**Kick-off: removable battery pack for our mid-range e-bikes**

Our bicycle customers want a battery that riders can lock to the frame, take indoors and charge there. We will develop an e-bike down-tube battery pack together with its frame mount. Volume is 20,000 a year.

**Energy and power**
- 36 V system, at least 640 Wh, 20 A continuous for the bicycles' motor controller.
- The customers' charger gives 42 V and up to 3 A through a 5.5 / 2.1 mm barrel plug. Charging must work on and off the bicycle.
- The rider can read the charge left with the pack off the bicycle.

**Fit**
- At most 420 mm long, 105 mm wide and 140 mm high from the tube's surface, mount included, cord excluded.
- At most 4.5 kg with the mount.
- The frame offers two M5 threaded inserts 64 mm apart. Their place along the tube differs by up to 25 mm between frames.
- Small frames leave 20 mm free along the tube, and 20 mm above the pack before it must leave sideways.

**Use**
- Taken off and put back with one hand, a key and no tools, 2,500 times.
- Road shocks of 5 g in any direction.
- When locked, it withstands a 500 N pull along the tube. A key forced with 1 Nm while the pack is not fully home must break nothing.
- IP54 on the bicycle.

**Safety**
- No live part within a finger's reach on the removed pack.
- A short circuit must shut the pack off. Gas from a failed cell must get out without bursting the case.

**Who makes it**
We are a mid-sized maker of electrical assemblies with moulding, press and machining shops and an assembly hall. Our regular suppliers cover castings, forgings, extrusions, turned parts, sheet metal, rubber, die-cut goods, circuit boards, cable sets and plating.

## Design

**What the brief asks in numbers**

At 36 V, 640 Wh is 17.8 Ah. At the 4.5 kg limit a 5 g shock is 4.5 × 5 × 9.81 = 220 N. A forced lock sees more: 500 N on whatever holds the pack along the tube. The 20 mm of free space each way limits how the pack may leave its mount.

**Forty cells, lying across the tube**

A 36 V pack needs ten cells in series. With 5 Ah cells of size 21700, 17.8 Ah takes four in parallel, so 40 cells, 720 Wh and 2.73 kg (40 × 68.2 g). Cells of size 18650 at 3.5 Ah would need six in parallel: 60 cells, and half as many welds again.

Laid end to end along the tube, five cells already take 352 mm. That leaves 68 mm for joints, connector and walls, and buries most welds. Laid across, all 80 cell ends lie on two flat faces.

I stack four rows of ten at 23 mm pitch. Five rows of eight would raise the pack from 123.5 to 143 mm, over the limit. Three rows of fourteen would add 92 mm of length and also miss.

Two moulded holders grip the cell ends. Nickel plates 0.2 mm thick join the groups. At each end of the series chain the whole 20 A gathers in one tag, so a 1 mm copper bar backs the nickel there. Vulcanised fibre sheets cover the plates.

**Getting off the frame in 20 mm**

A plain dovetail needs its own length of free tube. A pack that swings out at the nose can turn only 3° in 20 mm (20 / 367), which draws a tail connector about 1 mm.

So the pack drops on ahead of its seat and slides 14 mm tailward. Eight lips under the tray pass beneath eight tabs on the rail. The lips are 12 mm long, so they clear the tabs by 2 mm when the pack is forward. After the slide it lifts. The socket block's underside must pass the rail's 25.5 mm guard walls, which takes about 14.5 mm; then the pack leaves sideways.

Four rubber buffers, squeezed 0.7 mm, hold the lips up against the tabs so that the pack does not rattle.

A sideways shock acts about 52 mm above the tabs and tips the pack over a 48 mm base: 220 × 52 / 48 = 238 N on four tabs, or 60 N each if they share it evenly. On a tab 12 mm long and 3 mm thick, with a 2.1 mm lever, that gives 7 MPa.

**A rail that does not creep**

The rail carries tabs, connector housing and cable entry, so it is moulded in glass-filled nylon. Bolts clamped on nylon would loosen as it creeps. An aluminium channel therefore lies in the rail, and steel spacers as thick as the rail's floor pass the bolts' force straight to the tube.

Slots 35 mm long for M5 bolts give 29.7 mm of adjustment. With the bolts at the far end of the middle slots, a 220 N upward shock bends the channel by 55 × (83 + 21) = 5,700 Nmm. Beside the slot that is 5,700 × 4.6 / 217 = 121 MPa.

**The lock**

The key cylinder lies across the pack, 31 mm above the rail's underside. A cam turned directly by it could hook the rail, but would swing through a long opening in the tray's floor. I use an upright 8 mm stainless bolt instead, which passes a round hole and takes an O-ring.

A zinc eccentric with 3 mm throw lifts the bolt 6 mm in half a turn, and a spring presses it down. At both ends the pin is on dead centre, so neither the spring nor a shock along the bolt can turn the plug. Locked, the bolt fills the full 3 mm of the channel's web.

If the pin also drove the bolt down, a key forced on a half-docked pack would press it onto the rail's front wall with 600 N and bend the channel past yield. The bolt's neck is therefore 11.2 mm high, so that the 5 mm pin can go down while the bolt stays up. The spring, at 2 N/mm and 29 mm long when free, is squeezed to 16 mm with the bolt up and 22 mm with it down: 26 N and 14 N. It stands between a peg on the bolt's head and crossed ribs in the cover, just behind the finger recess. Once the pack is home the bolt drops, and a tug along the tube tells the rider that it has.

At 500 N the bolt's weakest section is its 6 mm O-ring groove, at about 104 MPa. The tray's plastic guide takes about 820 N at its lower edge, because the load hangs below it.

**Power across the joint**

Two silver-plated brass blades, 8 × 1.5 mm, stand on the rail. They enter sprung bronze contacts in the pack, which float in their chambers and so follow the blades. The pack keeps the live side behind slots 2.4 mm wide. A foam seal round the blades is squeezed from 3 to 2 mm when docked.

The management board is to watch every group, balance them, and switch the pack off on overload or short circuit, backed up by a fuse on each outlet. The model shows the board's outline and leads, but not this circuit yet. An aluminium spreader under the board takes heat from its switches.

**Case and weather**

A folded or extruded aluminium case 2 mm thick would weigh about 0.3 kg more than 3 mm plastic. It would also need lining, and separate lips and grip. I mould cover and tray in flame-retardant PC-ABS.

The tray's tongue presses a 3.2 mm sponge strip into 2.2 mm of room, a squeeze of 31%. Four screws at the ends would leave 344 mm of seam free between them, so six more go through the flanks.

A burst membrane on the tray's floor covers 238 mm² of opening (a 20 mm hole less its 2 mm cross bars). With the pack docked, the rail's walls stand 0.3 mm below that floor and may choke the gas. The flow past them is to be worked out, and the walls notched beside the vent if they do.

**How 20,000 a year shapes the pieces**

This volume pays for moulds and press tools.
- **Moulded pieces** need draft, even walls and cored bosses. The slides that form the tray's lips leave openings, which stay as drains.
- **Plates, bars, blades and spreader** are stamped; the contacts are also formed.
- **Sheets and pads** are cut on steel-rule dies.
- **Eccentric** is die cast, with its square socket on the core.
- **Bolt** is turned, its grooves running all round.
- **Channel** is extruded, sawn and milled.

Cells, key cylinder, lock spring, rocker switch, charge socket, sponge strip, O-rings, buffers, cord and fasteners are bought.

**Order of assembly**

1. Stick the top sheet on the cells, fit the holders and weld the plates, then add the board, side sheets and end sheets.
2. Fit vent, bolt, lock, charge socket, switch, gauge and socket block to the tray.
3. Lower the cell block, screw down its feet, then plug and tie the leads.
4. Press the sponge strip and the lock spring into the cover, close it and drive the screws.
5. Build the rail with its channel, blades, cord and lid, and bolt it to the frame.

**Check against the brief**

| Target | Verdict |
|---|---|
| 640 Wh at 36 V | Met: 720 Wh |
| 20 A continuous | To be tested for temperature; 5 A per cell |
| 420 × 105 × 140 mm | Met: 374 (over the cable bush) × 95 × 123.5 mm |
| 4.5 kg | Met: 3.95 kg |
| Inserts 64 mm apart, 25 mm spread | Met: 29.7 mm |
| 20 mm along, 20 mm above | Met: 14 and about 14.5 mm |
| One hand, key, no tools | To be tested; buffer friction decides |
| 2,500 dockings | To be tested for wear of the contacts' silver, the lips and the buffers |
| 5 g shocks | To be tested, also for fatigue; channel 121 MPa against 170 MPa yield (6063-T6) |
| 500 N pull, locked | To be tested; the plastic guide and the frame bolts' grip on the slotted channel decide |
| Key forced with 1 Nm | To be tested on a half-docked pack: if the key also drove the bolt down, onto the rail's front wall, the eccentric's pin would see about 107 MPa and each first tab up to 600 × 276 / 224 / 2 = 370 N, which would bend the channel; even with the tube propping the rail's nose, 46% of the tabs' 740 N would stay on it, 52 mm ahead of them, as on a propped beam clamped 85 mm behind the tabs, where the frame bolts are at the far end of the middle slots: 340 × 52 × 4.6 / 217 = 375 MPa, past yield. The spring presses with 26 N at most, which leaves 375 × 26 / 600 = 16 MPa; the cylinder's own stop must hold the 1 Nm |
| IP54 | To be tested, the rail's drained housing included |
| Charger, on and off the bicycle | Plug and place met: 5.5 / 2.1 socket in the pack's side; its supplier must confirm 42 V and 3 A |
| Charge readable off the bicycle | Met: button and four lights on the pack |
| No live part in reach | Met at the discharge slots, 2.4 mm wide; blocking diodes that are to keep the charge socket dead aren't in the model yet, and are to be tested |
| Short circuit, cell gas | Not met for a short in a sense or battery lead, which has no fuse ahead of it; the board's shut-off and the way out for gas are to be tested |

**Trade-offs and open points**
- The sense and battery leads run ahead of any fuse, so they rely on silicone jackets, fibre sheets and ties. A chafed one could start a fire, so before release each must get its own fuse where it leaves its plate; room and heat at 20 A are to be checked. The model doesn't have these fuses yet.
- The rail's housing is hooded and drained, not sealed. If splash or dust can bridge the blades there, their roots must be potted.
- A hard pull at the nose away from the tube loads the first tabs and the channel more than a shock does. With the frame bolts 83 mm behind these tabs, 170 × 217 / 4.6 / 83 = 97 N on the pair brings the channel to yield, so it needs a stronger alloy or section before release.
- The key can be turned to locked while the bolt is still up. The spring's last 14 N must beat the friction of the bolt's O-ring, also in the cold and after 2,500 dockings; this is to be tested.
- Nothing ejects the pack; the rider pulls it against the buffers' friction.
- The case can be opened only with the pack off the bicycle.

design.py (build123d, millimetres) builds the pieces and their assembly, and ends with product, the parts list, where each made piece names the folder of its shop programs. Its other words: bodies: what moves as one, the first standing still; joins: how the copies of a body hold; joints: a tree, each at 0 in the pose drawn; after: joints that move first; holds_by: the pair that keeps a setting, or hand, or load; lifts_off: kept on by its weight, or free to be pulled out; flexible: thin and springy; stops: copies that meet at the end of a range; followers: pushed along until they touch; order: each copy with the way it comes from, and how far; show: about six seconds of the product at work; stands: false if it is held, hung or bolted down; mounted: what a wall, door or bench holds; beside: lies by the product; hosted: borne by the machine named in part_of; bends: pressed aside as the other moves; part_of: the larger machine; limbs: a latch, tab or flap that bends as part of its piece; yearly: how many are made in a year; spec: the ratings, loads, sizes and flows of such a product; turn: leaves its place by turning; tools: tool points with their payload; harnesses: wires and cables with their ends, holds and runs, cut to length. Part 1 of 2:

FILE: design.py
"""E-bike down-tube battery, 36 V 20 Ah (10S4P), docked on its rail with the bolt drawn."""

import math
from functools import cache

from build123d import *


# y runs from nose to tail; heights are above the rail's underside.
FRAME_Z = 8.8  # the rail bolts reach this far into the frame
DRAFT, FINE_DRAFT, CORNER = 1, 0.6, 2
PILOT, CLEAR, HEAD_ROOM, BOSS, POST = 2.3, 3.2, 6.8, 6.4, 10.2  # diameters for 2.9 mm screws

# Case; corners are (u, v, radius)
LENGTH = 367
WIDTH, TOP, BOTTOM, WALL = 95, 123.5, 4, 3
FLANK_WALL = 3.5  # the cover's upright walls, which hold the seal's groove
SHOULDER_R, KEEL_R, KEEL_SLOPE = 10, 4, 27
PLAN = [(0, -0.5, 250), (35, 2, 15), (WIDTH / 2, 50, 150), (WIDTH / 2, LENGTH, 14)]
CHIN, BROW, CREST = (-9, 0), (3.5, 44.5, 24), (82.5, TOP, 65)
HAUNCH, TAIL_FOOT = (336, TOP, 22), (374, 42)
SEAM_Z, EAR_Z = 16, 47
TAIL_SEAM_Z = 40.5
TAIL_CUT = [(328, 0), (333, 15, 5), (LENGTH + 20, 15), (LENGTH + 20, 0)]  # passes over the rail's end housing after 13 of lift
SEAM = [(15, SEAM_Z, 10), (37, EAR_Z, 12), (55, EAR_Z, 12), (74, SEAM_Z, 8), (284, SEAM_Z, 8), (308, TAIL_SEAM_Z, 8)]
CHEEK_X, SKIRT_Y = 38.5, 69
BAND_HALF, BAND_NARROWS, BAND_DEEP, BAND_SUNK, BAND_R, BAND_BOW = 30.5, 6.3, 2.8, 0.3, 5, 2.2
BAND_FROM, BAND_FULL, BAND_SHORT = 24, 135, 40  # along the skin: start, full width, end before the tail's foot
BEVEL = 1.4  # width of the band's flank for each mm of depth
GRIP_Y, GRIP_R = 40, 10
GRIP_FLOOR = 47

# Tongue-and-groove seam and case screws
LIP_W, GROOVE_W, TONGUE_PLAY, TONGUE_H, SEAL_H, SEAL_ROOM = 1, 1.5, 0.2, 2, 3.2, 2.2
POSTS = [(s * 19, y, z) for y, z in ((11.5, 35), (356, 59)) for s in (1, -1)]  # x, y, top
POST_LAND = 8.2
LUG_YS, LUG_X, LUG_W, LUG_TOP, SIDE_SCREW_Z, SIDE_SCREW_X = (110, 185, 258), 37.3, 6.5, 29.5, 24.5, 46.9
SIDE_SCREW_D, SIDE_SCREW_L, SIDE_HEAD = 2.5, 8, 4.7

# Seals at the case's holes; O-rings are (bore, cord)
POST_RING, POST_RING_ROOM, BOLT_RING, BOLT_RING_AT = (3, 1.2), 0.9, (6, 1.5), 12
GASKET_T, LOCK_GASKET_T, GASKET_ROOM, BOOT_D = 1.2, 1, 0.8, 19
VENT_Y, VENT_HOLE, VENT_BAR, VENT_D, VENT_SUNK = 68, 20, 2, 28, 0.6

# Cell block; pockets to "cell holder 21700"
CELL_D, CELL_L, CELL_BUTTON, RING_T = 21.2, 70.5, 10, 0.3
SERIES, PARALLEL, PITCH = 10, 4, 23
ROW = PITCH * math.sin(math.radians(60))
BLOCK_Y, BLOCK_Z = 86.5, 29  # the first cell's axis
POCKET_D, HOLDER_R, HOLDER_T, LIP_D, LIP_T = 21.35, 12.3, 10, 9, 1.2
CELLS = [(PITCH * (c + r % 2 / 2), ROW * r) for c in range(SERIES) for r in range(PARALLEL)]
WEBS = CELLS[:PARALLEL] + CELLS[: -PARALLEL - 1 : -1]
GAPS = [(PITCH * (k + 1) / 2, ROW * (r + (1 + (k + r) % 2) / 3)) for r in range(PARALLEL - 1) for k in range(2 * SERIES - 2)]
LIPS = [(PITCH * (c + r % 2 / 2 - 0.5), ROW * (r - 1 / 3)) for c in range(SERIES + 1) for r in range(PARALLEL)]
TIES = [(PITCH / 2 - 15.6, ROW), (4.5 * PITCH, -10.5), (9 * PITCH + 15.6, 2 * ROW)]
TIE_D, TIE_BORE, TIE_FLOOR, TIE_NOSE = 9.2, 6.6, 2.5, 8
NICKEL_T, PLATE_RIM, LIP_HOLE, TAG_H, SHEET_T = 0.2, 9.5, 9.6, 17, 0.5
SLIT_L, SLIT_W, SLIT_END = 11.5, 1, 3  # the weld current goes round the slit through the can; its ends leave the cell's vent free
BUS_T, BUS_WINDOW = 1, 11
TOP_ROW = (PARALLEL - 1) * ROW
WIRE_HOLE, EYE_OFF, EYE_V = 2.4, 3.2, TOP_ROW + TAG_H - 2.7
TAG_EYES = [(PITCH / 2 + s * EYE_OFF, EYE_V) for s in (-1, 1)]  # in an end tag: one for the main lead, one for the sense wire
CELL_TOP = BLOCK_Z + TOP_ROW + CELL_D / 2
CROWNS = [BLOCK_Y + PITCH * (c + 0.5) for c in range(SERIES)]  # y of the top cells
FOOT, FOOT_OUT, FOOT_CLEAR, FOOT_PILOT, FOOT_BOSS = (10, 8), 17, 3.8, 2.8, 7.4  # for 3.5 mm screws
FOOT_X = (CELL_L - HOLDER_T) / 2
FEET = [(-FOOT_OUT, 0), ((SERIES - 0.5) * PITCH + FOOT_OUT, ROW)]
FOOT_SEATS = [(s * FOOT_X, BLOCK_Y + u, BLOCK_Z + v - FOOT[1] / 2) for u, v in FEET for s in (1, -1)]
STOOL_YS, STOOL_Z, STOOL_L, STOOL_T, STOOL_LEGS = (CROWNS[1], CROWNS[-2]), 114.5, 22, 2.4, 12
STOP_GAP, STOP_RIBS, PAD = 0.5, 19, (9, 14, 5)
BRIDGE, BRIDGE_YS, BRIDGE_Z, BRIDGE_GAP = (8, 2.4), (CROWNS[0] + 7.5, CROWNS[-1] - 7.5), 108.5, 0.6  # the leads are tied to them
BRIDGE_EYE, BRIDGE_EYES = 3.5, (7, 15, 23)  # each takes two 2.5 mm cable ties
TOP_SHEET, TOP_SHEET_Y = (CELL_L - 2 * HOLDER_T - 0.5, SERIES * PITCH - 6), (CROWNS[0] + CROWNS[-1]) / 2
PROBE, PROBE_HOLE = (12, 5, 1.5), (-10, 0, 8)  # the hole passes the probe's plug
END_SHEET = (TOP_SHEET[0], 50)  # under the leads that climb the block's ends
NOSE_Y, TAIL_Y = BLOCK_Y - CELL_D / 2 - SHEET_T, CROWNS[-1] + CELL_D / 2 + SHEET_T  # their outer faces

# Management board
PCB_T, BMS, BMS_AFT, BMS_Y, BMS_Z = 1.6, (66, 124), 8, CROWNS[4], 104.5  # its middle lies BMS_AFT behind that of its screws
BMS_HOLES = [(s * 29, t * 1.5 * PITCH) for s in (1, -1) for t in (1, -1)]
PORTS = {"sense": (0, -50), "switch": (21, -50), "probe": (-21, -50), "charge": (15, 58), "gauge": (25.5, 61),
         "B+": (-16, 18), "B-": (7, 12), "output": (-6.25, 62)}
BMS_PILOT, BOSS_W, BOSS_BACK = 8.5, 6, 2.5  # the bosses stand back from the plates' solder tags
SPREADER, SPREADER_Y, SPREADER_T, THERMAL_PAD, THERMAL_T = (66, 19), BMS_HOLES[0][1], 1.5, (69, 23), 0.5
SPREADER_HOLES = [(x, 0, CLEAR) for x, _ in BMS_HOLES[::2]]  # the board's aft screws clamp spreader and pad under it
BOARD_SEATS = [(x, BMS_Y + y, BMS_Z - under) for (x, y), under in zip(BMS_HOLES, (SPREADER_T + THERMAL_T, 0))]

# Lock, switch and charge socket in the cheeks
SEAT_X = 37.8
LOCK_Y, LOCK_Z, LOCK_D, LOCK_FLATS, LOCK_L, LOCK_HEAD, PLUG_D = 46, 31, 16, 13.5, 25, 19, 11
DRIVE, DRIVE_L, THROW, PIN_D, PIN_L, CRANK_D, CRANK_T = 5, 4, 3, 5, 3.6, 12.4, 6
CRANK_X = SEAT_X - LOCK_L - 0.2
BOLT_D, BOLT_TIP, BOLT_HEAD, BOLT_NECK, COLLAR, GROOVE, BOLT_LEAD, GUIDE_H = 8, 1.5, 12, 5, 2.5, 11.2, 1, 9
GROOVE_AT = LOCK_Z - THROW + PIN_D / 2 - BOLT_TIP - GROOVE  # the head rests on the pin, which only lifts the bolt and can go down without it
BOLT_L = GROOVE_AT + GROOVE + COLLAR
SPRING_D, SPRING_BORE, SPRING_L, SPRING_PEG = 6.5, 4.9, 16, 3  # squeezed, with the bolt up
SPRING_AT = BOLT_TIP + 2 * THROW + BOLT_L
LOCK_PANEL, LOCK_NUT, SLEEVE_T, SLEEVE_X = 3.2, (19, 2.5), 1.8, 2.5  # the barrel is threaded M16 x 1
SWITCH_AT, SWITCH_HOLE, SWITCH_BEZEL = (39.5, 28), 15, 18
JACK_AT, JACK_D, JACK_BORE, JACK_FLANGE, JACK_PANEL = (56.5, 21.5), 8, 5.7, 10, 2.5  # takes a 5.5 / 2.1 barrel plug
CAP_D, CAP_DEEP, CAP_PLUG, CAP_T, TETHER, TETHER_LEAN, STRAP_W, STUD_D = 13, 2, 5, 1.2, 17, 20, 5, 3
STRAP_WAY = Vector(0, 0, 1).rotate(Axis.X, TETHER_LEAN)
STUD_AT = (JACK_AT[0] + TETHER * STRAP_WAY.Y, JACK_AT[1] + TETHER * STRAP_WAY.Z)

# Gauge
GAUGE, GAUGE_X, GAUGE_Y, GAUGE_Z, GAUGE_RIBS, NOTCH = (43, 22), 36, 336, 29.3, 36, 3
LEDS, LED_HOLE, BUTTON_AT, BUTTON_D, PRESS = [-2.5, 2.5, 7.5, 12.5], 3.2, -11, 4.4, 0.25
WINDOW, WINDOW_X, FILM_T, DISH = (40, 17), 46.6, 0.2, (9, 0.5)  # the button is pressed through the soft film; the dish stops the finger
TACT_H, BUTTON_L, BUTTON_FLANGE, GAUGE_PORT = 5, 4, (7.5, 1), (-5.5, 8)

# Rail; the slots take the bottle-cage mount, two M5 at 64
RAIL_Y, RAIL_W, RAIL_H, RAIL_WALL, PLAY = 33, 44, 10, 2.6, 0.3
TAB_YS, TAB_L, TAB_OUT, TAB_Z, SIDE_PLAY = (84, 146, 208, 270), 12, 4, 7, 0.15
SLIDE, LIFT = 14, 4  # the pack slides forward (mm), then is lifted off nose first (degrees)
SLOT, SLOT_YS = (35, 5.3), [94 + 64 * k for k in range(4)]
FRAME_BOLTS, SPACER_D, WASHER_T = SLOT_YS[1:3], 20, 1.2  # spacers take the bolts' force past the plastic, and spread it over the web
STIFFENER, STIFFENER_Y, WEB, FLANGE, LOCK_HOLE = (38, 293, 6.5), 36, 3, 2, 8.6
STIFFENER_SCREWS = [(s * 12, y) for s in (1, -1) for y in (62, 190, 318)[::s]]
BUFFERS = [(s * 12, y) for s in (1, -1) for y in (126, 254)[::s]]
BUFFER_D, BUFFER_H, BUFFER_HOLE = 8, 5, 4  # squeezed 0.7, they hold the tray's lips up against the tabs
HOUSING_Y, HOUSING_H, LID_T, LID_POST_Z = 340, 25.5, 2.5, 16
GUARD_X, GUARD_T = 21.3, 3.2  # two walls beside the blades carry the lid's hood and stop the pack
HOUSING_W = RAIL_W + 2 * TAB_OUT
LID_SCREWS = [(19.5, 360.5), (-19.5, 360.5)]
BUSH_Z, BUSH_HOLE, BUSH_FLATS, CORD = 13.5, 14, 12.6, 8
DECK = RAIL_H + PLAY + WALL  # the tray's floor over the rail

# Discharge connector
BOX_Y, BOX_H, POLE_X, POLE_Z, LEAD_D = 320, 28.8, 8, 18, 4
BLADE_T, BLADE_H, BLADE_OUT, BLADE_ROOT = 1.5, 8, 14, 12
FACE_SEAL, FACE_SEAL_HOLE = (29, 14.6, 3), (3, BLADE_H + 0.4)
SOCKET_L, SOCKET_WALL, SOCKET_FLANGE, SOCKET_SCREW_X, CHAMBER = 18, 1.7, (41.4, 14.4, 3), 17.3, (8.6, 10.7, 15.8)  # the contacts float in their chambers
CONTACT_T, CONTACT_H, CONTACT_R = 0.6, 10, 1.2
CONTACT_BACK, CONTACT_LEG, CONTACT_TIP, CONTACT_LEAN, CONTACT_FLARE = 8.8, 12.5, 3.6, 19, 60

ABOVE, BELOW = (Align.CENTER, Align.CENTER, Align.MIN), (Align.CENTER, Align.CENTER, Align.MAX)
HANGING = (Align.CENTER, Align.MAX)
RIGHT, LEFT, DOWN, AFT, UPRIGHT = (0, 90, 0), (0, -90, 0), (180, 0, 0), (-90, 0, 0), (90, 90, 0)
OUTSIDE = WIDTH / 2 + 2
SIDE_SCREWS = [Location((s * SIDE_SCREW_X, y, SIDE_SCREW_Z), (0, s * 90, 0)) for s in (1, -1) for y in LUG_YS]


def level(z):
    return Plane.XY.offset(z)


def outline(corners, inset=0):
    """A polygon, rounded at the corners that have a radius."""
    turn = sum(a[0] * b[1] - a[1] * b[0] for a, b in zip(corners, corners[1:] + corners[:1]))
    with BuildSketch() as shape:
        Polygon(*[c[:2] for c in corners[:: 1 if turn > 0 else -1]], align=None)
        for u, v, radius in (c for c in corners if len(c) == 3):
            fillet(shape.vertices().sort_by_distance((u, v, 0))[0], radius)
        if inset:
            offset(amount=-inset, kind=Kind.INTERSECTION)
    return shape.sketch


def both_sides(half):
    return half + [(-u, *rest) for u, *rest in half[::-1] if u]


def across(corners, inset=0):
    """A side view, extruded through the whole width."""
    with BuildPart() as prism:
        with BuildSketch(Plane.YZ):
            add(outline(corners, inset))
        extrude(amount=WIDTH, both=True)
    return prism.part


@cache
def under_seam(rise=0):
    return across([(-60, -60), (-60, SEAM_Z), *SEAM, (LENGTH + 60, TAIL_SEAM_Z), (LENGTH + 60, -60)], -rise)


@cache
def flanks(inset, high=TOP, lean=DRAFT):
    with BuildPart() as body:
        with BuildSketch(level(SEAM_Z)):
            add(outline(both_sides(PLAN), inset))
        extrude(amount=high)
        draft(body.faces().sort_by(Axis.Z)[1:-1], level(SEAM_Z), lean)
    return body.part


def seam_ring(outer, inner, low, high):
    """A ring that follows the seam, between two insets and two heights over it."""
    with BuildPart() as ring:
        add(flanks(outer))
        add(flanks(inner), mode=Mode.SUBTRACT)
        add(under_seam(high), mode=Mode.INTERSECT)
        add(under_seam(low), mode=Mode.SUBTRACT)
    return ring.part


def band_rim(deep, grow, ahead, z=None):
    """The band's outline at a depth under the skin, widened by grow and lengthened ahead; with z, its plan at that height."""
    with BuildLine() as skin:
        FilletPolyline(BROW[:2], CREST[:2], HAUNCH[:2], TAIL_FOOT, radius=[CREST[2], HAUNCH[2]])
    spine = skin.wire()

    def spot(s, x):
        at, way = spine @ (s / spine.length), spine % (s / spine.length)
        return Vector(x, at.X + deep * way.Y, z or at.Y - deep * way.X)

    first, last, r = BAND_FROM + BAND_R, spine.length - BAND_SHORT - BAND_R, BAND_R + grow
    stations = [first + (last - first) * k / 60 for k in range(61)]
    side = [spot(s, BAND_HALF + grow - BAND_NARROWS * max(0, (BAND_FULL - s) / (BAND_FULL - BAND_FROM)) ** 2) for s in stations]
    front = first - r - ahead
    nose = [spot(front - 0.6, side[0].X - r), spot(front, side[0].X), side[0]]
    tail = [side[-1], spot(last + r, side[-1].X), spot(last + r, side[-1].X - r)]
    right = [Edge.make_spline(side, parameters=stations), *[Edge.make_bezier(*corner, weights=[1, 0.7, 1]) for corner in (nose, tail)]]
    lip = Edge.make_bezier(nose[0], spot(front - 0.6 - BAND_BOW, 0), (-nose[0].X, nose[0].Y, nose[0].Z))
    end = Edge.make_line(tail[2], (-tail[2].X, tail[2].Y, tail[2].Z))
    return Wire([lip, *right, end, *[edge.mirror(Plane.YZ) for edge in right]])


def band(inset):
    """The sunken, crowned band with its bevel, and the finger recess that it ends in."""
    ahead = inset * math.sqrt(2)  # keeps the wall even where the recess meets the slope
    foot, rim = (BAND_DEEP + inset, inset, ahead), (inset - 1, inset + (BAND_DEEP + 1) * BEVEL, -ahead)
    grip = (GRIP_Y, BROW[1] + GRIP_Y - BROW[0], GRIP_R)
    with BuildPart() as recess:
        add(Solid.make_loft([band_rim(foot[0], inset - 1, foot[2], 30), band_rim(*foot), band_rim(*rim), band_rim(*rim, TOP + 10)], ruled=True))
        for x in (-40, 0, 40):
            sunk = BAND_SUNK + (BAND_DEEP - 2 * BAND_SUNK) * (x / BAND_HALF) ** 2
            with BuildSketch(Plane.YZ.offset(x)):
                add(outline([(GRIP_Y - 3, 10), grip, CREST, HAUNCH, TAIL_FOOT, (TAIL_FOOT[0], 10)], sunk + inset))
        loft(mode=Mode.SUBTRACT)
        split(bisect_by=level(GRIP_FLOOR - inset))
    return recess.part


@cache
def cover_body(inset):
    with BuildPart() as body:
        add(flanks(inset * FLANK_WALL / WALL))
        add(across([CHIN, BROW, CREST, HAUNCH, TAIL_FOOT, (TAIL_FOOT[0], 0)], inset), mode=Mode.INTERSECT)
        walls = body.faces().filter_by(lambda face: abs(face.normal_at().Z) < 0.1)
        fillet(walls.edges().filter_by(lambda edge: min(v.Z for v in edge.vertices()) > SEAM_Z + 1), SHOULDER_R - inset)
        add(band(inset), mode=Mode.SUBTRACT)
    return body.part


def cover_rib(y, corners):
    """An upright rib of that front view, 1 thick at its lowest edge."""
    low = min(z for _, z in corners)
    root = 0.5 + (TOP - low) * math.tan(math.radians(FINE_DRAFT))
    with BuildPart() as rib:
        with BuildSketch(Plane.XZ.offset(-y)):
            add(outline(corners))
        extrude(amount=WALL, both=True)
        add(across([(y - 0.5, low), (y + 0.5, low), (y + root, TOP), (y - root, TOP)]), mode=Mode.INTERSECT)
    return rib.part


def make_cover():
    arch = [(LUG_X - 0.1, STOOL_Z + STOP_GAP), (LUG_X + 0.4, 72), (WIDTH / 2, 55), (WIDTH / 2, TOP)]
    with BuildPart() as inside:
        for y in STOOL_YS:  # ribs that stop the cell block in a shock
            add([cover_rib(y + s * STOP_RIBS / 2, both_sides(arch)) for s in (1, -1)])
        add(cover_rib(GAUGE_Y, [(GAUGE_X - 1, TAIL_SEAM_Z), (WIDTH / 2, TAIL_SEAM_Z), (WIDTH / 2, TOP), (GAUGE_X - 2, TOP)]))
        for y, size in ((LOCK_Y, (7, 1.2)), (LOCK_Y - 1.5, (1.2, 10))):  # crossed ribs over the lock's spring, joined to the finger recess
            with BuildSketch(level(SPRING_AT + SPRING_L)), Locations((0, y)):
                Rectangle(*size)
            extrude(amount=TOP - SPRING_AT - SPRING_L, taper=-FINE_DRAFT)
        with Locations((0, LOCK_Y, SPRING_AT + SPRING_L + 0.5)):  # a peg that the spring's end coil grips
            Cone(SPRING_BORE / 2 - 0.15, SPRING_BORE / 2 + 0.05, 4.5, align=BELOW)
            Cone(1.25, 1.15, 4.5, align=BELOW, mode=Mode.SUBTRACT)
        for x, y, z in POSTS:
            with Locations((x, y, z)):
                Cone(POST_LAND / 2, POST_LAND / 2 + 0.25, 25, align=ABOVE)
                Cone(PILOT / 2 + 0.05, PILOT / 2 - 0.2, 25, align=ABOVE, mode=Mode.SUBTRACT)
        add(cover_body(WALL / 3), mode=Mode.INTERSECT)
    with BuildPart() as below:
        add(under_seam())
        with Locations((0, GRIP_Y, GRIP_FLOOR)):  # the finger recess hangs lower than the seam's ears
            Box(2 * BAND_HALF + 2 * WALL, 30, 4 * WALL, mode=Mode.SUBTRACT)
    with BuildPart() as cover:
        add(cover_body(0))
        add(cover_body(WALL), mode=Mode.SUBTRACT)
        add(inside.part)
        add(below.part, mode=Mode.SUBTRACT)
        add(seam_ring(LIP_W, LIP_W + GROOVE_W, 0, TONGUE_H + SEAL_ROOM), mode=Mode.SUBTRACT)
        with Locations(*SIDE_SCREWS):  # through the flank, since upright side bosses would need lifters
            Cylinder(SIDE_SCREW_D / 2 + 0.15, 2 * WALL + 1, mode=Mode.SUBTRACT)
            Cone(SIDE_SCREW_D / 2, SIDE_HEAD / 2, (SIDE_HEAD - SIDE_SCREW_D) / 2, align=BELOW, mode=Mode.SUBTRACT)
            Cylinder(SIDE_HEAD / 2, 1, align=ABOVE, mode=Mode.SUBTRACT)
    return cover.part


def drains(inset=0):
    """The side openings over the tray's lips, which also let mud out of the channel."""
    with BuildPart() as openings:  # slides form the lips through them, in place of lifters
        with BuildSketch(Plane.YZ.offset(RAIL_W / 2)):
            with Locations(*[(y + TAB_L / 2, TAB_Z - inset) for y in TAB_YS]):
                Rectangle(TAB_L + 1 + 2 * inset, RAIL_H + PLAY - TAB_Z + 2 * inset, align=(Align.CENTER, Align.MIN))
        extrude(amount=OUTSIDE - RAIL_W / 2, taper=-FINE_DRAFT)
        mirror(about=Plane.YZ)
    return openings.part


@cache
def tray_body(inset):
    """The tray as a solid; with an inset, the room in it."""
    channel = HOUSING_W + 1.2 + 2 * inset
    with BuildPart() as cheeks:
        with BuildSketch():
            with Locations((CHEEK_X - inset, SKIRT_Y + inset)):
                Rectangle(20, 80, align=(Align.MIN, Align.MAX))
        extrude(amount=EAR_Z + 5, taper=FINE_DRAFT)
        if not inset:
            add(under_seam(-WALL), mode=Mode.INTERSECT)
        mirror(about=Plane.YZ)
    with BuildPart() as body:
        add(flanks(1.2 * inset, BOTTOM + inset - SEAM_Z, -KEEL_SLOPE))
        fillet(body.edges().group_by(Axis.Z)[0], KEEL_R - inset)
        add(flanks(1.2 * inset, EAR_Z + 1 - SEAM_Z, -FINE_DRAFT) if inset else flanks(0) & under_seam())
        add([cheeks.part, across(TAIL_CUT, -inset)], mode=Mode.SUBTRACT)
        for y, high in ((RAIL_Y - 1.5, RAIL_H + PLAY), (BOX_Y - 0.2, BOX_H)):  # rail channel and connector box
            with BuildSketch():
                with Locations((0, y - inset)):
                    RectangleRounded(channel, LENGTH, 1.5 + inset, align=(Align.CENTER, Align.MIN))
            extrude(amount=high + inset, taper=FINE_DRAFT, mode=Mode.SUBTRACT)
        if inset:
            add(drains(0.8 * inset), mode=Mode.SUBTRACT)
    return body.part


def tray_bores():
    """The screw wells and the hollows of the side lugs and tall bosses, open from below."""
    with BuildPart() as bores:
        for x, y, z in POSTS:
            with Locations((x, y, z - WALL)):
                Cone(HEAD_ROOM / 2 + 0.1, HEAD_ROOM / 2 - 0.25, 30, align=BELOW)
        with Locations(*[(s * (LUG_X + LUG_W / 2), y, SIDE_SCREW_Z - 3.5) for s in (1, -1) for y in LUG_YS]):
            Cone(1.7, 1.5, 18, align=BELOW)
        with Locations(*[(x, y, z - 19) for x, y, z in FOOT_SEATS[2:]]):
            Cone(2.2, 1.9, 25, align=BELOW)
    return bores.part


def side_ports():
    """Seats and holes for lock, switch, charge socket, gauge and side screws."""
    gauge_face = Plane.YZ.offset(WINDOW_X).shift_origin((WINDOW_X, GAUGE_Y, GAUGE_Z))
    bed = SEAT_X - GASKET_ROOM
    with BuildPart() as ports:
        with BuildSketch(Plane.YZ.offset(SEAT_X)), Locations((LOCK_Y, LOCK_Z)):
            Circle(LOCK_D / 2 + 0.1)
            Rectangle(LOCK_HEAD, LOCK_FLATS + 0.2, mode=Mode.INTERSECT)
        extrude(amount=-LOCK_PANEL - 0.5)
        with Locations(Location((bed, LOCK_Y, LOCK_Z), RIGHT)):
            Cylinder(LOCK_HEAD / 2 + 0.3, OUTSIDE - bed, align=ABOVE)
        for x, spot, hole, seat in ((bed, SWITCH_AT, SWITCH_HOLE, BOOT_D), (bed, JACK_AT, JACK_D + 0.2, CAP_D),
                                    (SEAT_X, STUD_AT, STUD_D, STRAP_W)):
            with Locations(Location((-x, *spot), LEFT)):
                Cylinder(seat / 2 + 0.3, OUTSIDE - x, align=ABOVE)
                Cylinder(hole / 2, WALL, align=BELOW)
        with BuildSketch(gauge_face):
            RectangleRounded(WINDOW[0] + 0.6, WINDOW[1] + 0.6, 2.3)
        extrude(amount=OUTSIDE - WINDOW_X)
        with BuildSketch(gauge_face):
            with Locations(*[(u, 0) for u in LEDS]):
                Circle(LED_HOLE / 2)
            with Locations((BUTTON_AT, 0)):
                Circle(BUTTON_D / 2 + 0.2)
        extrude(amount=-WALL - 0.5)
        with Locations(gauge_face), Locations((BUTTON_AT, 0)):
            Cylinder(DISH[0] / 2, DISH[1], align=BELOW)
        with Locations(*SIDE_SCREWS):
            Cylinder(0.4 * SIDE_SCREW_D, 2 * SIDE_SCREW_L + 1.4)
    return ports.part


def box_ports():
    """Holes that squeeze the main leads' silicone jackets, and blind ones for the socket block's screws."""
    with BuildPart() as ports:
        for x, d, deep in ((POLE_X, LEAD_D - 0.3, WALL + 1), (SOCKET_SCREW_X, PILOT, 7.1)):
            with Locations(*[Location((s * x, BOX_Y, POLE_Z), AFT) for s in (1, -1)]):
                Cylinder(d / 2, 2 * deep)
                Cone(d / 2, d / 2 + 1, 2)  # lead-in
    return ports.part


def head_guide():
    """A sleeve round the bolt's head, open toward the eccentric."""
    high = BOLT_TIP + 2 * THROW + BOLT_L - DECK
    with BuildPart() as sleeve:
        Cone(BOLT_HEAD / 2 + SLEEVE_T + 0.3, BOLT_HEAD / 2 + SLEEVE_T, high, align=ABOVE)
        Cone(BOLT_HEAD / 2, BOLT_HEAD / 2 + 0.25, high, align=ABOVE, mode=Mode.SUBTRACT)
        split(bisect_by=Plane((SLEEVE_X, 0, 0), z_dir=Vector(-1, 0, 0).rotate(Axis.Y, -FINE_DRAFT)))
    return sleeve.part


def make_tray():
    with BuildPart() as inside:
        with BuildSketch(level(BOTTOM + 1)):  # cradle for the cell holders
            with Locations(*[(s * (CELL_L / 2 - 2), BLOCK_Y + 4.5 * PITCH) for s in (1, -1)]):
                Rectangle(2, SERIES * PITCH)
        extrude(amount=16, taper=FINE_DRAFT)
        with BuildSketch(Plane.YZ):
            with Locations((BLOCK_Y, BLOCK_Z)):
                add(holder_outline())
                with Locations(TIES[1]):
                    Rectangle(PITCH, TIE_D + 1)
        extrude(amount=WIDTH / 2, both=True, mode=Mode.SUBTRACT)
        with BuildSketch(level(BOTTOM + 1)):  # slotted ribs for the gauge board
            with Locations((GAUGE_X + 1, GAUGE_Y)), GridLocations(0, GAUGE_RIBS, 1, 2):
                Rectangle(19, 2)
        extrude(amount=GAUGE_Z + 2, taper=FINE_DRAFT)
        with BuildSketch(level(GAUGE_Z - GAUGE[1] / 2 + NOTCH)):
            with Locations((GAUGE_X, GAUGE_Y)):
                Rectangle(PCB_T + 0.15, GAUGE[0], align=(Align.MIN, Align.CENTER))
        extrude(amount=20, taper=-FINE_DRAFT, mode=Mode.SUBTRACT)
        with BuildSketch(level(DECK - 1)):  # bosses for the socket block
            with Locations((0, BOX_Y - 4.5)), GridLocations(2 * SOCKET_SCREW_X, 0, 2, 1):
                Rectangle(6, 7)
        extrude(amount=POLE_Z + 4 - DECK, taper=FINE_DRAFT)
        for s, panel, (y, z), wide in ((-1, JACK_PANEL, JACK_AT, 15), (1, LOCK_PANEL, (LOCK_Y, LOCK_Z), 22)):  # flat seats for the nuts
            with BuildSketch(level(z + wide / 2)):
                with Locations((s * (SEAT_X - panel + 1.18), y)):
                    Rectangle(2, wide)
            extrude(amount=BOTTOM - z - wide / 2, taper=-FINE_DRAFT)
        with Locations(*FOOT_SEATS):  # bosses for the cell block
            Cone(FOOT_BOSS / 2 + 0.42, FOOT_BOSS / 2, 40, align=BELOW)
        add(tray_body(WALL / 2), mode=Mode.INTERSECT)
    with BuildPart() as sides:
        with BuildSketch(level(BOTTOM + 1)):  # lugs for the side screws
            with Locations(*[(LUG_X - 0.15, y) for y in LUG_YS]):
                Rectangle(LUG_W + 0.2, LUG_W, align=(Align.MIN, Align.CENTER))
        extrude(amount=LUG_TOP - BOTTOM - 1, taper=FINE_DRAFT)
        split(bisect_by=Plane((WIDTH / 2 - 1, 0, SEAM_Z), z_dir=Vector(-1, 0, 0).rotate(Axis.Y, KEEL_SLOPE)))
        split(bisect_by=Plane((LUG_X + 1.5, 0, LUG_TOP), z_dir=(2, 0, -1)))  # lead-in for the cell block
        with Locations(*[(RAIL_W / 2 + SIDE_PLAY, y, BOTTOM) for y in TAB_YS]):  # lips
            Box(TAB_OUT + 1, TAB_L, TAB_Z - BOTTOM, align=Align.MIN)
        with BuildSketch(level(RAIL_H + 1)):  # stop for the release slide
            with Locations((RAIL_W / 2 + PLAY, TAB_YS[0] + TAB_L + SLIDE)):
                Rectangle(TAB_OUT + 1, WALL, align=Align.MIN)
        extrude(amount=BOTTOM - RAIL_H - 1, taper=FINE_DRAFT)
        mirror(about=Plane.YZ)
    with BuildPart() as tray:
        add(tray_body(0))
        add(tray_body(WALL), mode=Mode.SUBTRACT)
        add(seam_ring(LIP_W + TONGUE_PLAY, LIP_W + GROOVE_W - TONGUE_PLAY, 0, TONGUE_H))
        add(inside.part)
        add(sides.part)
        add(drains(), mode=Mode.SUBTRACT)
        with Locations(*POSTS):
            Cone(POST / 2 + 0.2, POST / 2 - 0.15, 28.5, align=BELOW)
            Cylinder(CLEAR / 2, WALL, align=BELOW, mode=Mode.SUBTRACT)
            Cylinder(POST_RING[0] / 2 + 1.25 * POST_RING[1], POST_RING_ROOM, align=BELOW, mode=Mode.SUBTRACT)
        add(tray_bores(), mode=Mode.SUBTRACT)
        with Locations(*FOOT_SEATS):
            Cone(FOOT_PILOT / 2 - 0.15, FOOT_PILOT / 2 + 0.05, 17, align=BELOW, mode=Mode.SUBTRACT)
        with Locations((0, LOCK_Y, DECK)):  # bolt guide
            Cone(BOLT_D / 2 + 2.5, BOLT_D / 2 + 2.3, GUIDE_H, align=ABOVE)
            add(head_guide())
            Cone(BOLT_D / 2 + 0.05, BOLT_D / 2 + 0.25, 20, mode=Mode.SUBTRACT)
            with Locations((0, 0, GUIDE_H)):  # lead-in for the O-ring
                Cone(BOLT_D / 2 + 0.1, BOLT_D / 2 + 0.7, 1.2, align=BELOW, mode=Mode.SUBTRACT)
        with BuildSketch(level(DECK)), Locations((0, VENT_Y)):  # vent, with a seat for its membrane on the outside
            Circle(VENT_HOLE / 2)
            for turn in (0, 90):
                Rectangle(VENT_HOLE + 1, VENT_BAR, rotation=turn, mode=Mode.SUBTRACT)
        extrude(amount=-WALL, mode=Mode.SUBTRACT)
        with Locations((0, VENT_Y, DECK - WALL)):
            Cylinder(VENT_D / 2 + 0.3, 2 * VENT_SUNK, mode=Mode.SUBTRACT)
        add([side_ports(), box_ports()], mode=Mode.SUBTRACT)
    return tray.part


@cache
def holder_outline():
    with BuildSketch() as shape:
        add(outline(WEBS))
        with Locations(*CELLS):
            Circle(HOLDER_R)
        with Locations(*TIES):
            Circle(TIE_D / 2)
    return shape.sketch


def cell_pockets():
    with BuildPart() as pockets, Locations(*[Location((CELL_L / 2, u, v), RIGHT) for u, v in CELLS]):
        Cone(POCKET_D / 2 + 0.12, POCKET_D / 2, HOLDER_T, align=BELOW)
    return pockets.part


def holder(well_floor, hole):
    """A frame of pockets over the cell ends at +x, with three hollow ties that reach to the middle."""
    face = Plane.YZ.offset(CELL_L / 2)
    mouth = face.offset(-HOLDER_T)
    bridges = [(y - BLOCK_Y, BRIDGE_Z - BLOCK_Z) for y in BRIDGE_YS]
    with BuildPart() as frame:
        with BuildSketch(face):
            add(outline(WEBS))
        extrude(amount=-HOLDER_T)
        for spots, radius in ((CELLS, HOLDER_R), (TIES, TIE_D / 2)):
            with Locations(face), Locations(*spots):
                Cone(radius - 0.17, radius, HOLDER_T, align=BELOW)
        for x, y, z in BOARD_SEATS:
            with BuildSketch(level(z - BLOCK_Z)):
                with Locations((FOOT_X - BOSS_BACK / 2, y - BLOCK_Y)):
                    Trapezoid(BOSS_W, HOLDER_T - BOSS_BACK, 90 - FINE_DRAFT, rotation=90)
            extrude(amount=BMS_Z - 12 - z)
            with Locations((x, y - BLOCK_Y, z - BLOCK_Z)):
                Hole(PILOT / 2, BMS_PILOT)
        with BuildSketch(face):
            with Locations(*[(u - math.copysign(1, u), v) for u, v in FEET]):  # feet, screwed to the tray
                Rectangle(FOOT[0], FOOT[1] + 0.1)
            with Locations(*[(y - BLOCK_Y, STOOL_Z - BLOCK_Z) for y in STOOL_YS]):  # stools under the cover's pads and ribs
                Rectangle(STOOL_L, STOOL_T, align=HANGING)
                with GridLocations(STOOL_LEGS, 0, 2, 1):
                    Rectangle(2, STOOL_Z - CELL_TOP + 1.5, align=HANGING)
            with Locations(*[(u, v - 1) for u, v in bridges]):  # piers
                Rectangle(2.4, BRIDGE_Z - CELL_TOP + 2, align=HANGING)
        extrude(amount=-HOLDER_T, taper=FINE_DRAFT)
        with BuildSketch(face), Locations(*bridges):  # half of each tie bridge; the halves meet, so that no tie slips off
            Rectangle(*BRIDGE, align=HANGING)
        extrude(amount=(BRIDGE_GAP - CELL_L) / 2, taper=FINE_DRAFT)
        with Locations(*[(x, u, v) for x in BRIDGE_EYES for u, v in bridges]):
            Hole(BRIDGE_EYE / 2, BRIDGE[1])
        with Locations(*[(FOOT_X, u, v) for u, v in FEET]):
            Hole(FOOT_CLEAR / 2, FOOT[1])
        add(cell_pockets(), mode=Mode.SUBTRACT)
        with Locations(mouth), Locations(*GAPS):
            Cone(1.4, 1.25, HOLDER_T - 1.5, align=ABOVE, mode=Mode.SUBTRACT)
        with BuildSketch(face):
            with Locations(*LIPS):
                Circle(LIP_D / 2)
            add(holder_outline(), mode=Mode.INTERSECT)
        extrude(amount=LIP_T)
        with Locations(Plane.YZ), Locations(*TIES):
            Cone(TIE_D / 2 - 0.55, TIE_D / 2 - 0.17, CELL_L / 2 - HOLDER_T, align=ABOVE)
            with Locations((0, 0, well_floor)):
                Cone(TIE_BORE / 2 - 0.35, TIE_BORE / 2, CELL_L / 2 + LIP_T - well_floor, align=ABOVE, mode=Mode.SUBTRACT)
            Cone(hole / 2 + 0.05, hole / 2 - 0.05, well_floor, align=ABOVE, mode=Mode.SUBTRACT)
    return frame.part


def make_right_holder():
    return holder(TIE_FLOOR, CLEAR)


def make_left_holder():
    return holder(TIE_NOSE, PILOT).mirror(Plane.YZ)


def plate_corners(groups, tag):
    """A zigzag band over that many groups of four cells, with a solder tag of that width on top."""
    rows = [(0, -PLATE_RIM), *CELLS[:PARALLEL], (PITCH / 2, TOP_ROW + PLATE_RIM)]
    middle, foot, top = groups * PITCH / 2, TOP_ROW + PLATE_RIM, TOP_ROW + TAG_H
    right = [(u + (groups - 1) * PITCH + PLATE_RIM, v, 2) for u, v in rows]
    left = [(u - PLATE_RIM, v, 2) for u, v in rows[::-1]]
    return [*right, (middle + tag / 2, foot, 1), (middle + tag / 2, top, 1), (middle - tag / 2, top, 1), (middle - tag / 2, foot, 1), *left]


LINK_PLATE, END_PLATE = plate_corners(2, 5), plate_corners(1, 12)


def weld_slit():
    with BuildSketch() as slit:
        Rectangle(SLIT_L, SLIT_W)
        with GridLocations(SLIT_L, 0, 2, 1):
            Circle(SLIT_END / 2)
    return slit.sketch


def cell_plate(corners, thickness, opening, eyes=()):
    """A plate with that opening over each cell, and those eyes in its tag."""
    with BuildPart() as plate:
        with BuildSketch():
            add(outline(corners))
            with Locations(*LIPS):
                Circle(LIP_HOLE / 2, mode=Mode.SUBTRACT)
            with Locations(*CELLS[: 2 * PARALLEL]):
                add(opening, mode=Mode.SUBTRACT)
            for eye in eyes:
                with Locations(eye):
                    Circle(WIRE_HOLE / 2, mode=Mode.SUBTRACT)
        extrude(amount=thickness)
    return plate.part


def make_link_plate():
    return cell_plate(LINK_PLATE, NICKEL_T, weld_slit())


def make_end_plate():
    return cell_plate(END_PLATE, NICKEL_T, weld_slit(), TAG_EYES)


def make_bus_bar():
    """Copper on the end plate, which is welded to the cells through its windows."""
    return cell_plate(END_PLATE, BUS_T, Circle(BUS_WINDOW / 2), TAG_EYES)


RING = (CELL_D - 0.4, CELL_BUTTON + 3)


def flat_ring(outside, bore, thickness):
    with BuildPart() as ring:
        Cylinder(outside / 2, thickness, align=ABOVE)
        Hole(bore / 2)
    return ring.part


def make_insulating_ring():
    return flat_ring(*RING, RING_T)


def sheet(size, thickness, holes=(), middle=(0, 0)):
    """A flat piece with round corners; holes are (x, y, diameter)."""
    with BuildPart() as piece:
        with BuildSketch():
            with Locations(middle):
                RectangleRounded(*size, CORNER)
            for x, y, d in holes:
                with Locations((x, y)):
                    Circle(d / 2, mode=Mode.SUBTRACT)
        extrude(amount=thickness)
    return piece.part


SIDE_SHEET = [(PITCH * c, v, 6) for c, v in ((-0.5, -PITCH / 2), (SERIES - 0.5, -PITCH / 2), (SERIES - 0.5, 0), (SERIES, ROW),
                                             (SERIES, TOP_ROW + TAG_H + 1), (-0.5, TOP_ROW + TAG_H + 1))]


def make_side_sheet():
    with BuildPart() as piece:
        with BuildSketch():
            add(outline(SIDE_SHEET))
        extrude(amount=SHEET_T)
    return piece.part


def make_top_sheet():
    return sheet(TOP_SHEET, SHEET_T, [PROBE_HOLE])


def make_end_sheet():
    return sheet(END_SHEET, SHEET_T)


def make_foam_pad():
    return sheet(PAD[:2], PAD[2])


def make_bms_board():
    holes = [(x, y, CLEAR) for x, y in BMS_HOLES] + [(*PORTS[lead], 3) for lead in ("B+", "B-")]
    return sheet(BMS, PCB_T, holes, (0, BMS_AFT))


def make_thermal_pad():
    return sheet(THERMAL_PAD, THERMAL_T, SPREADER_HOLES)


def make_heat_spreader():
    return sheet(SPREADER, SPREADER_T, SPREADER_HOLES)


def make_face_seal():
    with BuildPart() as seal:
        with BuildSketch():
            RectangleRounded(*FACE_SEAL[:2], CORNER)
            with GridLocations(2 * POLE_X, 0, 2, 1):
                RectangleRounded(*FACE_SEAL_HOLE, 0.5, mode=Mode.SUBTRACT)
        extrude(amount=FACE_SEAL[2])
    return seal.part


def make_gauge_window():
    return sheet(WINDOW, FILM_T)


def make_gauge_board():
    with BuildPart() as board:
        with BuildSketch():
            RectangleRounded(*GAUGE, 1)
            with Locations((0, -GAUGE[1] / 2)), GridLocations(GAUGE_RIBS, 0, 2, 1):
                RectangleRounded(2.2, 2 * NOTCH + 0.2, 0.5, mode=Mode.SUBTRACT)
        extrude(amount=PCB_T)
    return board.part


def make_gauge_button():
    with BuildPart() as button:
        Cylinder(BUTTON_FLANGE[0] / 2, BUTTON_FLANGE[1], align=ABOVE)
        Cone(BUTTON_D / 2 + 0.02, BUTTON_D / 2 - 0.05, BUTTON_L, align=ABOVE)
        fillet(button.edges().group_by(Axis.Z)[-1], 0.5)
    return button.part


def make_eccentric():
    with BuildPart() as crank:
        Cone(CRANK_D / 2, CRANK_D / 2 - 0.15, CRANK_T, align=ABOVE)
        with Locations((THROW, 0, CRANK_T)):
            Cone(PIN_D / 2, PIN_D / 2 - 0.07, PIN_L, align=ABOVE)
        fillet(crank.edges().filter_by_position(Axis.Z, CRANK_T - 0.1, CRANK_T + 0.1).sort_by(SortBy.LENGTH)[0], 0.3)
        chamfer(crank.faces().sort_by(Axis.Z)[-1].edges(), 0.5)
        with BuildSketch():
            Rectangle(DRIVE - 0.05, DRIVE - 0.05)
        extrude(amount=DRIVE_L + 0.2, taper=2, mode=Mode.SUBTRACT)
    return crank.part


def make_lock_bolt():
    with BuildPart() as bolt:
        with BuildSketch(Plane.XZ):
            Rectangle(BOLT_D / 2, BOLT_L, align=Align.MIN)
            Rectangle(SPRING_BORE / 2 - 0.15, BOLT_L + SPRING_PEG, align=Align.MIN)
            with Locations((0, GROOVE_AT + GROOVE)):
                Rectangle(BOLT_HEAD / 2, COLLAR, align=Align.MIN)
            with Locations((BOLT_NECK / 2, GROOVE_AT)):
                Rectangle(BOLT_HEAD, GROOVE, align=Align.MIN, mode=Mode.SUBTRACT)
            with Locations((BOLT_RING[0] / 2, BOLT_RING_AT)):
                Rectangle(BOLT_D, 2, align=(Align.MIN, Align.CENTER), mode=Mode.SUBTRACT)
        revolve()
        chamfer(bolt.faces().sort_by(Axis.Z)[0].edges(), BOLT_LEAD)
    return bolt.part


def make_socket_block():
    """z points from the tray's wall toward the rail's end housing."""
    with BuildPart() as block:
        with BuildSketch():
            RectangleRounded(*SOCKET_FLANGE[:2], 2)
        extrude(amount=SOCKET_FLANGE[2], taper=FINE_DRAFT)
        with BuildSketch():
            RectangleRounded(2 * POLE_X + CHAMBER[0] + 2 * SOCKET_WALL, CHAMBER[1] + 2 * SOCKET_WALL, 2)
        extrude(amount=SOCKET_L, taper=FINE_DRAFT)
        with BuildSketch():
            Rectangle(2 * POLE_X - CHAMBER[0] - 2 * SOCKET_WALL, CHAMBER[1])
            with GridLocations(2 * POLE_X, 0, 2, 1):
                Rectangle(*CHAMBER[:2])
        extrude(amount=CHAMBER[2], taper=FINE_DRAFT, mode=Mode.SUBTRACT)
        with GridLocations(2 * POLE_X, 0, 2, 1):
            Box(BLADE_T + 0.9, BLADE_H + 1, SOCKET_L, align=ABOVE, mode=Mode.SUBTRACT)
        chamfer(block.faces().sort_by(Axis.Z)[-1].inner_wires().edges(), 0.7)
        with GridLocations(2 * SOCKET_SCREW_X, 0, 2, 1):
            Hole(CLEAR / 2)
    return block.part


def make_spring_contact():
    """Drawn free: the waist is narrower than the blade, which spreads it."""
    heel = Vector(CONTACT_BACK / 2, CONTACT_T / 2)
    waist = heel + Vector(0, CONTACT_LEG).rotate(Axis.Z, CONTACT_LEAN)
    tip = waist + Vector(0, CONTACT_TIP).rotate(Axis.Z, CONTACT_LEAN - CONTACT_FLARE)
    with BuildPart() as contact:
        with BuildSketch():
            with BuildLine():
                FilletPolyline(*both_sides([(p.X, p.Y) for p in (tip, waist, heel)]), radius=CONTACT_R + CONTACT_T / 2)
            trace(line_width=CONTACT_T)
        extrude(amount=CONTACT_H / 2, both=True)
        with Locations(Plane.XZ):
            Hole(WIRE_HOLE / 2, 1)
    return contact.part


BLADE_BACK = RAIL_WALL + 0.1
BLADE = [(-BLADE_OUT, POLE_Z - BLADE_H / 2, 3), (BLADE_BACK, POLE_Z - BLADE_H / 2, 0.8), (BLADE_BACK, WALL, 0.8), (BLADE_ROOT, WALL, 0.8),
         (BLADE_ROOT, HOUSING_H, 0.8), (BLADE_BACK, HOUSING_H, 0.8), (BLADE_BACK, POLE_Z + BLADE_H / 2, 0.8), (-BLADE_OUT, POLE_Z + BLADE_H / 2, 3)]
BLADE_EYE, CORE_HOLE = (6.5, BUSH_Z), 2.8  # level with the cord


def make_blade():
    with BuildPart() as blade:
        with BuildSketch():
            add(outline(BLADE))
            with Locations(BLADE_EYE):
                Circle(CORE_HOLE / 2, mode=Mode.SUBTRACT)
        extrude(amount=BLADE_T)
    return blade.part


def housing_plan(inset=0):
    with BuildSketch() as plan, Locations((0, (HOUSING_Y + LENGTH) / 2)):
        RectangleRounded(HOUSING_W - 2 * inset, LENGTH - HOUSING_Y - 2 * inset, 5 - inset)
    return plan.sketch


def rail_plan(inset=0):
    with BuildSketch() as plan:
        add(outline(both_sides([(RAIL_W / 2, RAIL_Y, 3.5), (RAIL_W / 2, HOUSING_Y + (inset or 3))]), inset))
    return plan.sketch


def lid_wells():
    with BuildPart() as wells, Locations(*LID_SCREWS):
        Cone(HEAD_ROOM / 2, HEAD_ROOM / 2 - 0.15, LID_POST_Z - LID_T, align=ABOVE)
    return wells.part


def bush_hole():
    with BuildPart() as hole:
        with BuildSketch(Plane.XZ.offset(-LENGTH)), Locations((0, BUSH_Z)):
            Circle(BUSH_HOLE / 2)
            Rectangle(BUSH_HOLE + 1, BUSH_FLATS, mode=Mode.INTERSECT)
        extrude(amount=WALL, both=True)
    return hole.part

def make_rail():
    with BuildPart() as rail:
        for plan, top in ((rail_plan, RAIL_H), (housing_plan, HOUSING_H)):
            for end in (0, top):
                with BuildSketch(level(TAB_Z)):
                    add(plan())
                extrude(amount=end - TAB_Z, taper=FINE_DRAFT)
        with Locations(*[(0, y + TAB_L / 2, TAB_Z) for y in TAB_YS]):
            Box(HOUSING_W, TAB_L, RAIL_H - TAB_Z, align=ABOVE)
        lead_ins = rail.edges().filter_by(Axis.X).filter_by_position(Axis.Z, TAB_Z - 0.1, TAB_Z + 0.1)
        chamfer([edge for edge in lead_ins if round(edge.center().Y) in TAB_YS], 1)
        with BuildSketch(level(TAB_Z)), Locations((0, BOX_Y - 0.12)), GridLocations(2 * GUARD_X + GUARD_T, 0, 2, 1):
            Rectangle(GUARD_T, HOUSING_Y - BOX_Y + 2.5, align=(Align.CENTER, Align.MIN))
        extrude(amount=HOUSING_H - TAB_Z, taper=FINE_DRAFT)
        for plan, top in ((rail_plan, RAIL_H), (housing_plan, HOUSING_H)):
            with BuildSketch(level(top)):
                add(plan(RAIL_WALL - 0.2))
            extrude(amount=WALL - top, taper=FINE_DRAFT, mode=Mode.SUBTRACT)
        with Locations((0, RAIL_Y, TAB_Z)):  # the drawn bolt passes here
            Box(BOLT_D + 2, 8, RAIL_H, align=ABOVE, mode=Mode.SUBTRACT)
        with BuildSketch():
            with Locations(*[(0, y) for y in SLOT_YS]):
                SlotCenterToCenter(SLOT[0] - SLOT[1], SPACER_D + 0.6, rotation=90)
            with Locations((0, LOCK_Y)):
                Circle(LOCK_HOLE / 2 + 0.5)
            with Locations(*BUFFERS):
                Circle(BUFFER_HOLE / 2 + 1.2)
            with Locations((0, HOUSING_Y - 5), (0, HOUSING_Y + 6), (0, LENGTH - 5)):  # drains
                Circle(1.5)
        extrude(amount=WALL, mode=Mode.SUBTRACT)
        with Locations(*[Location((x, y, 0), DOWN) for x, y in STIFFENER_SCREWS]):
            CounterSinkHole(1.7, 3.36, WALL, 90)
        with BuildSketch(level(WALL)):  # forks behind the blades, under the cord's cores
            with Locations((0, HOUSING_Y + BLADE_ROOT)), GridLocations(2 * POLE_X, 0, 2, 1):
                Rectangle(5.4, 5)
        extrude(amount=8, taper=FINE_DRAFT)
        for y, long, z in ((HOUSING_Y - 1, 4, POLE_Z - BLADE_H / 2 - 0.8), (HOUSING_Y + BLADE_ROOT - 3.9, 4, WALL)):
            with BuildSketch(level(z)):
                with Locations((POLE_X, y), (-POLE_X, y)):
                    Rectangle(BLADE_T + 0.2, long, align=(Align.CENTER, Align.MIN))
            extrude(amount=13, taper=-FINE_DRAFT, mode=Mode.SUBTRACT)
        with Locations(*[(x, y, 0) for x, y in LID_SCREWS]):
            Cone(POST / 2, POST / 2 - 0.2, LID_POST_Z, align=ABOVE)
            Hole(CLEAR / 2)
        add([lid_wells(), bush_hole()], mode=Mode.SUBTRACT)
    return rail.part


def make_housing_lid():
    with BuildPart() as lid:
        with BuildSketch():
            with Locations((0, (HOUSING_Y - BLADE_OUT + LENGTH) / 2)):  # reaches over the blades as a hood
                RectangleRounded(HOUSING_W - 0.4, LENGTH - HOUSING_Y + BLADE_OUT - 0.4, 4.8)
        extrude(amount=LID_T, taper=DRAFT)
        fillet(lid.edges().group_by(Axis.Z)[-1], 1)
        with BuildSketch():  # locating rim, open at the blades
            add(housing_plan(RAIL_WALL))
            add(housing_plan(RAIL_WALL + 1.3), mode=Mode.SUBTRACT)
            with Locations((0, HOUSING_Y)):
                Rectangle(3 * POLE_X, BLADE_ROOT, mode=Mode.SUBTRACT)
        extrude(amount=-1.5)
        with BuildSketch(), Locations((0, HOUSING_Y + 0.2)), GridLocations(2 * POLE_X, 0, 2, 1):  # tongues that shut the slots over the blades
            Rectangle(BLADE_T + 0.35, 2, align=(Align.CENTER, Align.MIN))
        extrude(amount=POLE_Z + BLADE_H / 2 + 0.1 - HOUSING_H, taper=FINE_DRAFT)
        with Locations(*LID_SCREWS):
            Cone(BOSS / 2, BOSS / 2 + 0.1, HOUSING_H - LID_POST_Z, align=BELOW)
            Cone(PILOT / 2 + 0.05, PILOT / 2 - 0.05, HOUSING_H - LID_POST_Z, align=BELOW, mode=Mode.SUBTRACT)
    return lid.part


CHANNEL = both_sides([(STIFFENER[0] / 2, 0), (STIFFENER[0] / 2, STIFFENER[2]), (STIFFENER[0] / 2 - FLANGE, STIFFENER[2]), (STIFFENER[0] / 2 - FLANGE, WEB)])


def make_stiffener():
    with BuildPart() as bar:
        with BuildSketch(Plane.XZ):
            add(outline(CHANNEL))
        extrude(amount=-STIFFENER[1])
        with BuildSketch(), Locations((0, -STIFFENER_Y)):
            with Locations(*[(0, y) for y in SLOT_YS]):
                SlotOverall(*SLOT, rotation=90)
            with Locations((0, LOCK_Y)):
                Circle(LOCK_HOLE / 2)
            with Locations(*BUFFERS):
                Circle(BUFFER_HOLE / 2)
            with Locations(*STIFFENER_SCREWS):
                Circle(1.5)  # M3
        extrude(amount=WEB, mode=Mode.SUBTRACT)
    return bar.part


def make_charge_cap():
    """A lid with a hollow plug that is tight in the socket's bore, on a strap with a barbed stud."""
    with BuildPart() as cap:
        with BuildSketch(level(CAP_DEEP)):
            Circle(CAP_D / 2)
            with Locations(((TETHER - CAP_D / 2) / 2, 0)):
                SlotCenterToCenter(TETHER + CAP_D / 2, STRAP_W)
        extrude(amount=CAP_T)
        with Locations((0, 0, CAP_DEEP)):
            Cylinder(JACK_BORE / 2 + 0.2, CAP_PLUG, align=BELOW)
            chamfer(cap.faces().sort_by(Axis.Z)[0].edges(), 0.6)
            Cylinder(1.3, CAP_PLUG, align=BELOW, mode=Mode.SUBTRACT)
        with Locations((TETHER, 0, 0)):
            Cylinder(STRAP_W / 2 - 0.1, CAP_DEEP, align=ABOVE)
            Cylinder(STUD_D / 2 + 0.25, 2.1, align=BELOW)
            with Locations((0, 0, -2.1)):
                Cone(STUD_D / 2 - 0.5, STUD_D / 2 + 0.7, 2.5, align=BELOW)
    return cap.part


# Bought parts


def make_cell():
    with BuildPart() as cell:
        Cylinder(CELL_D / 2, CELL_L - RING_T, align=ABOVE)
        Cylinder(CELL_BUTTON / 2, CELL_L, align=ABOVE)
    return cell.part


def make_seam_seal():
    return seam_ring(LIP_W, LIP_W + GROOVE_W, TONGUE_H + SEAL_ROOM - SEAL_H, TONGUE_H + SEAL_ROOM)


def make_buffer():
    with BuildPart() as buffer:
        Cylinder(BUFFER_D / 2, BUFFER_H, align=ABOVE)
        fillet(buffer.edges().group_by(Axis.Z)[-1], CORNER)
        Cylinder(BUFFER_HOLE / 2, WEB, align=BELOW)
        with Locations((0, 0, -WEB)):
            Cone(BUFFER_HOLE / 2 - 0.5, BUFFER_HOLE / 2 + 0.7, 2.5, align=BELOW)
    return buffer.part


def make_thermistor():
    return sheet(PROBE[:2], PROBE[2])


def make_lock_barrel():
    with BuildPart() as barrel:
        Cylinder(LOCK_D / 2, LOCK_L, align=BELOW)
        Box(LOCK_FLATS, LOCK_D, LOCK_L, align=BELOW, mode=Mode.INTERSECT)
        Cylinder(LOCK_HEAD / 2, 2, align=ABOVE)
        chamfer(barrel.edges().group_by(Axis.Z)[-1], 0.8)
        Hole(PLUG_D / 2 + 0.05)
    return barrel.part


def make_lock_plug():
    with BuildPart() as plug:
        with Locations((0, 0, 2)):
            Cylinder(PLUG_D / 2, SEAT_X + 2 - CRANK_X, align=BELOW)
            Box(6.8, 2.3, 16.5, align=BELOW, mode=Mode.SUBTRACT)  # keyway
        with BuildSketch(level(CRANK_X - SEAT_X)):
            Rectangle(DRIVE, DRIVE)
        extrude(amount=-DRIVE_L, taper=2)
    return plug.part


def make_key():
    with BuildPart() as key:
        with BuildSketch():
            Ellipse(11, 12)
            Rectangle(6.5, 30, align=(Align.CENTER, Align.MAX))
            with Locations((0, 6.5)):
                Circle(2.5, mode=Mode.SUBTRACT)
            with Locations(*[(3.6, -18 - 2.5 * k) for k in range(4)]):
                RegularPolygon(1.5, 4, mode=Mode.SUBTRACT)
        extrude(amount=2)
    return key.part
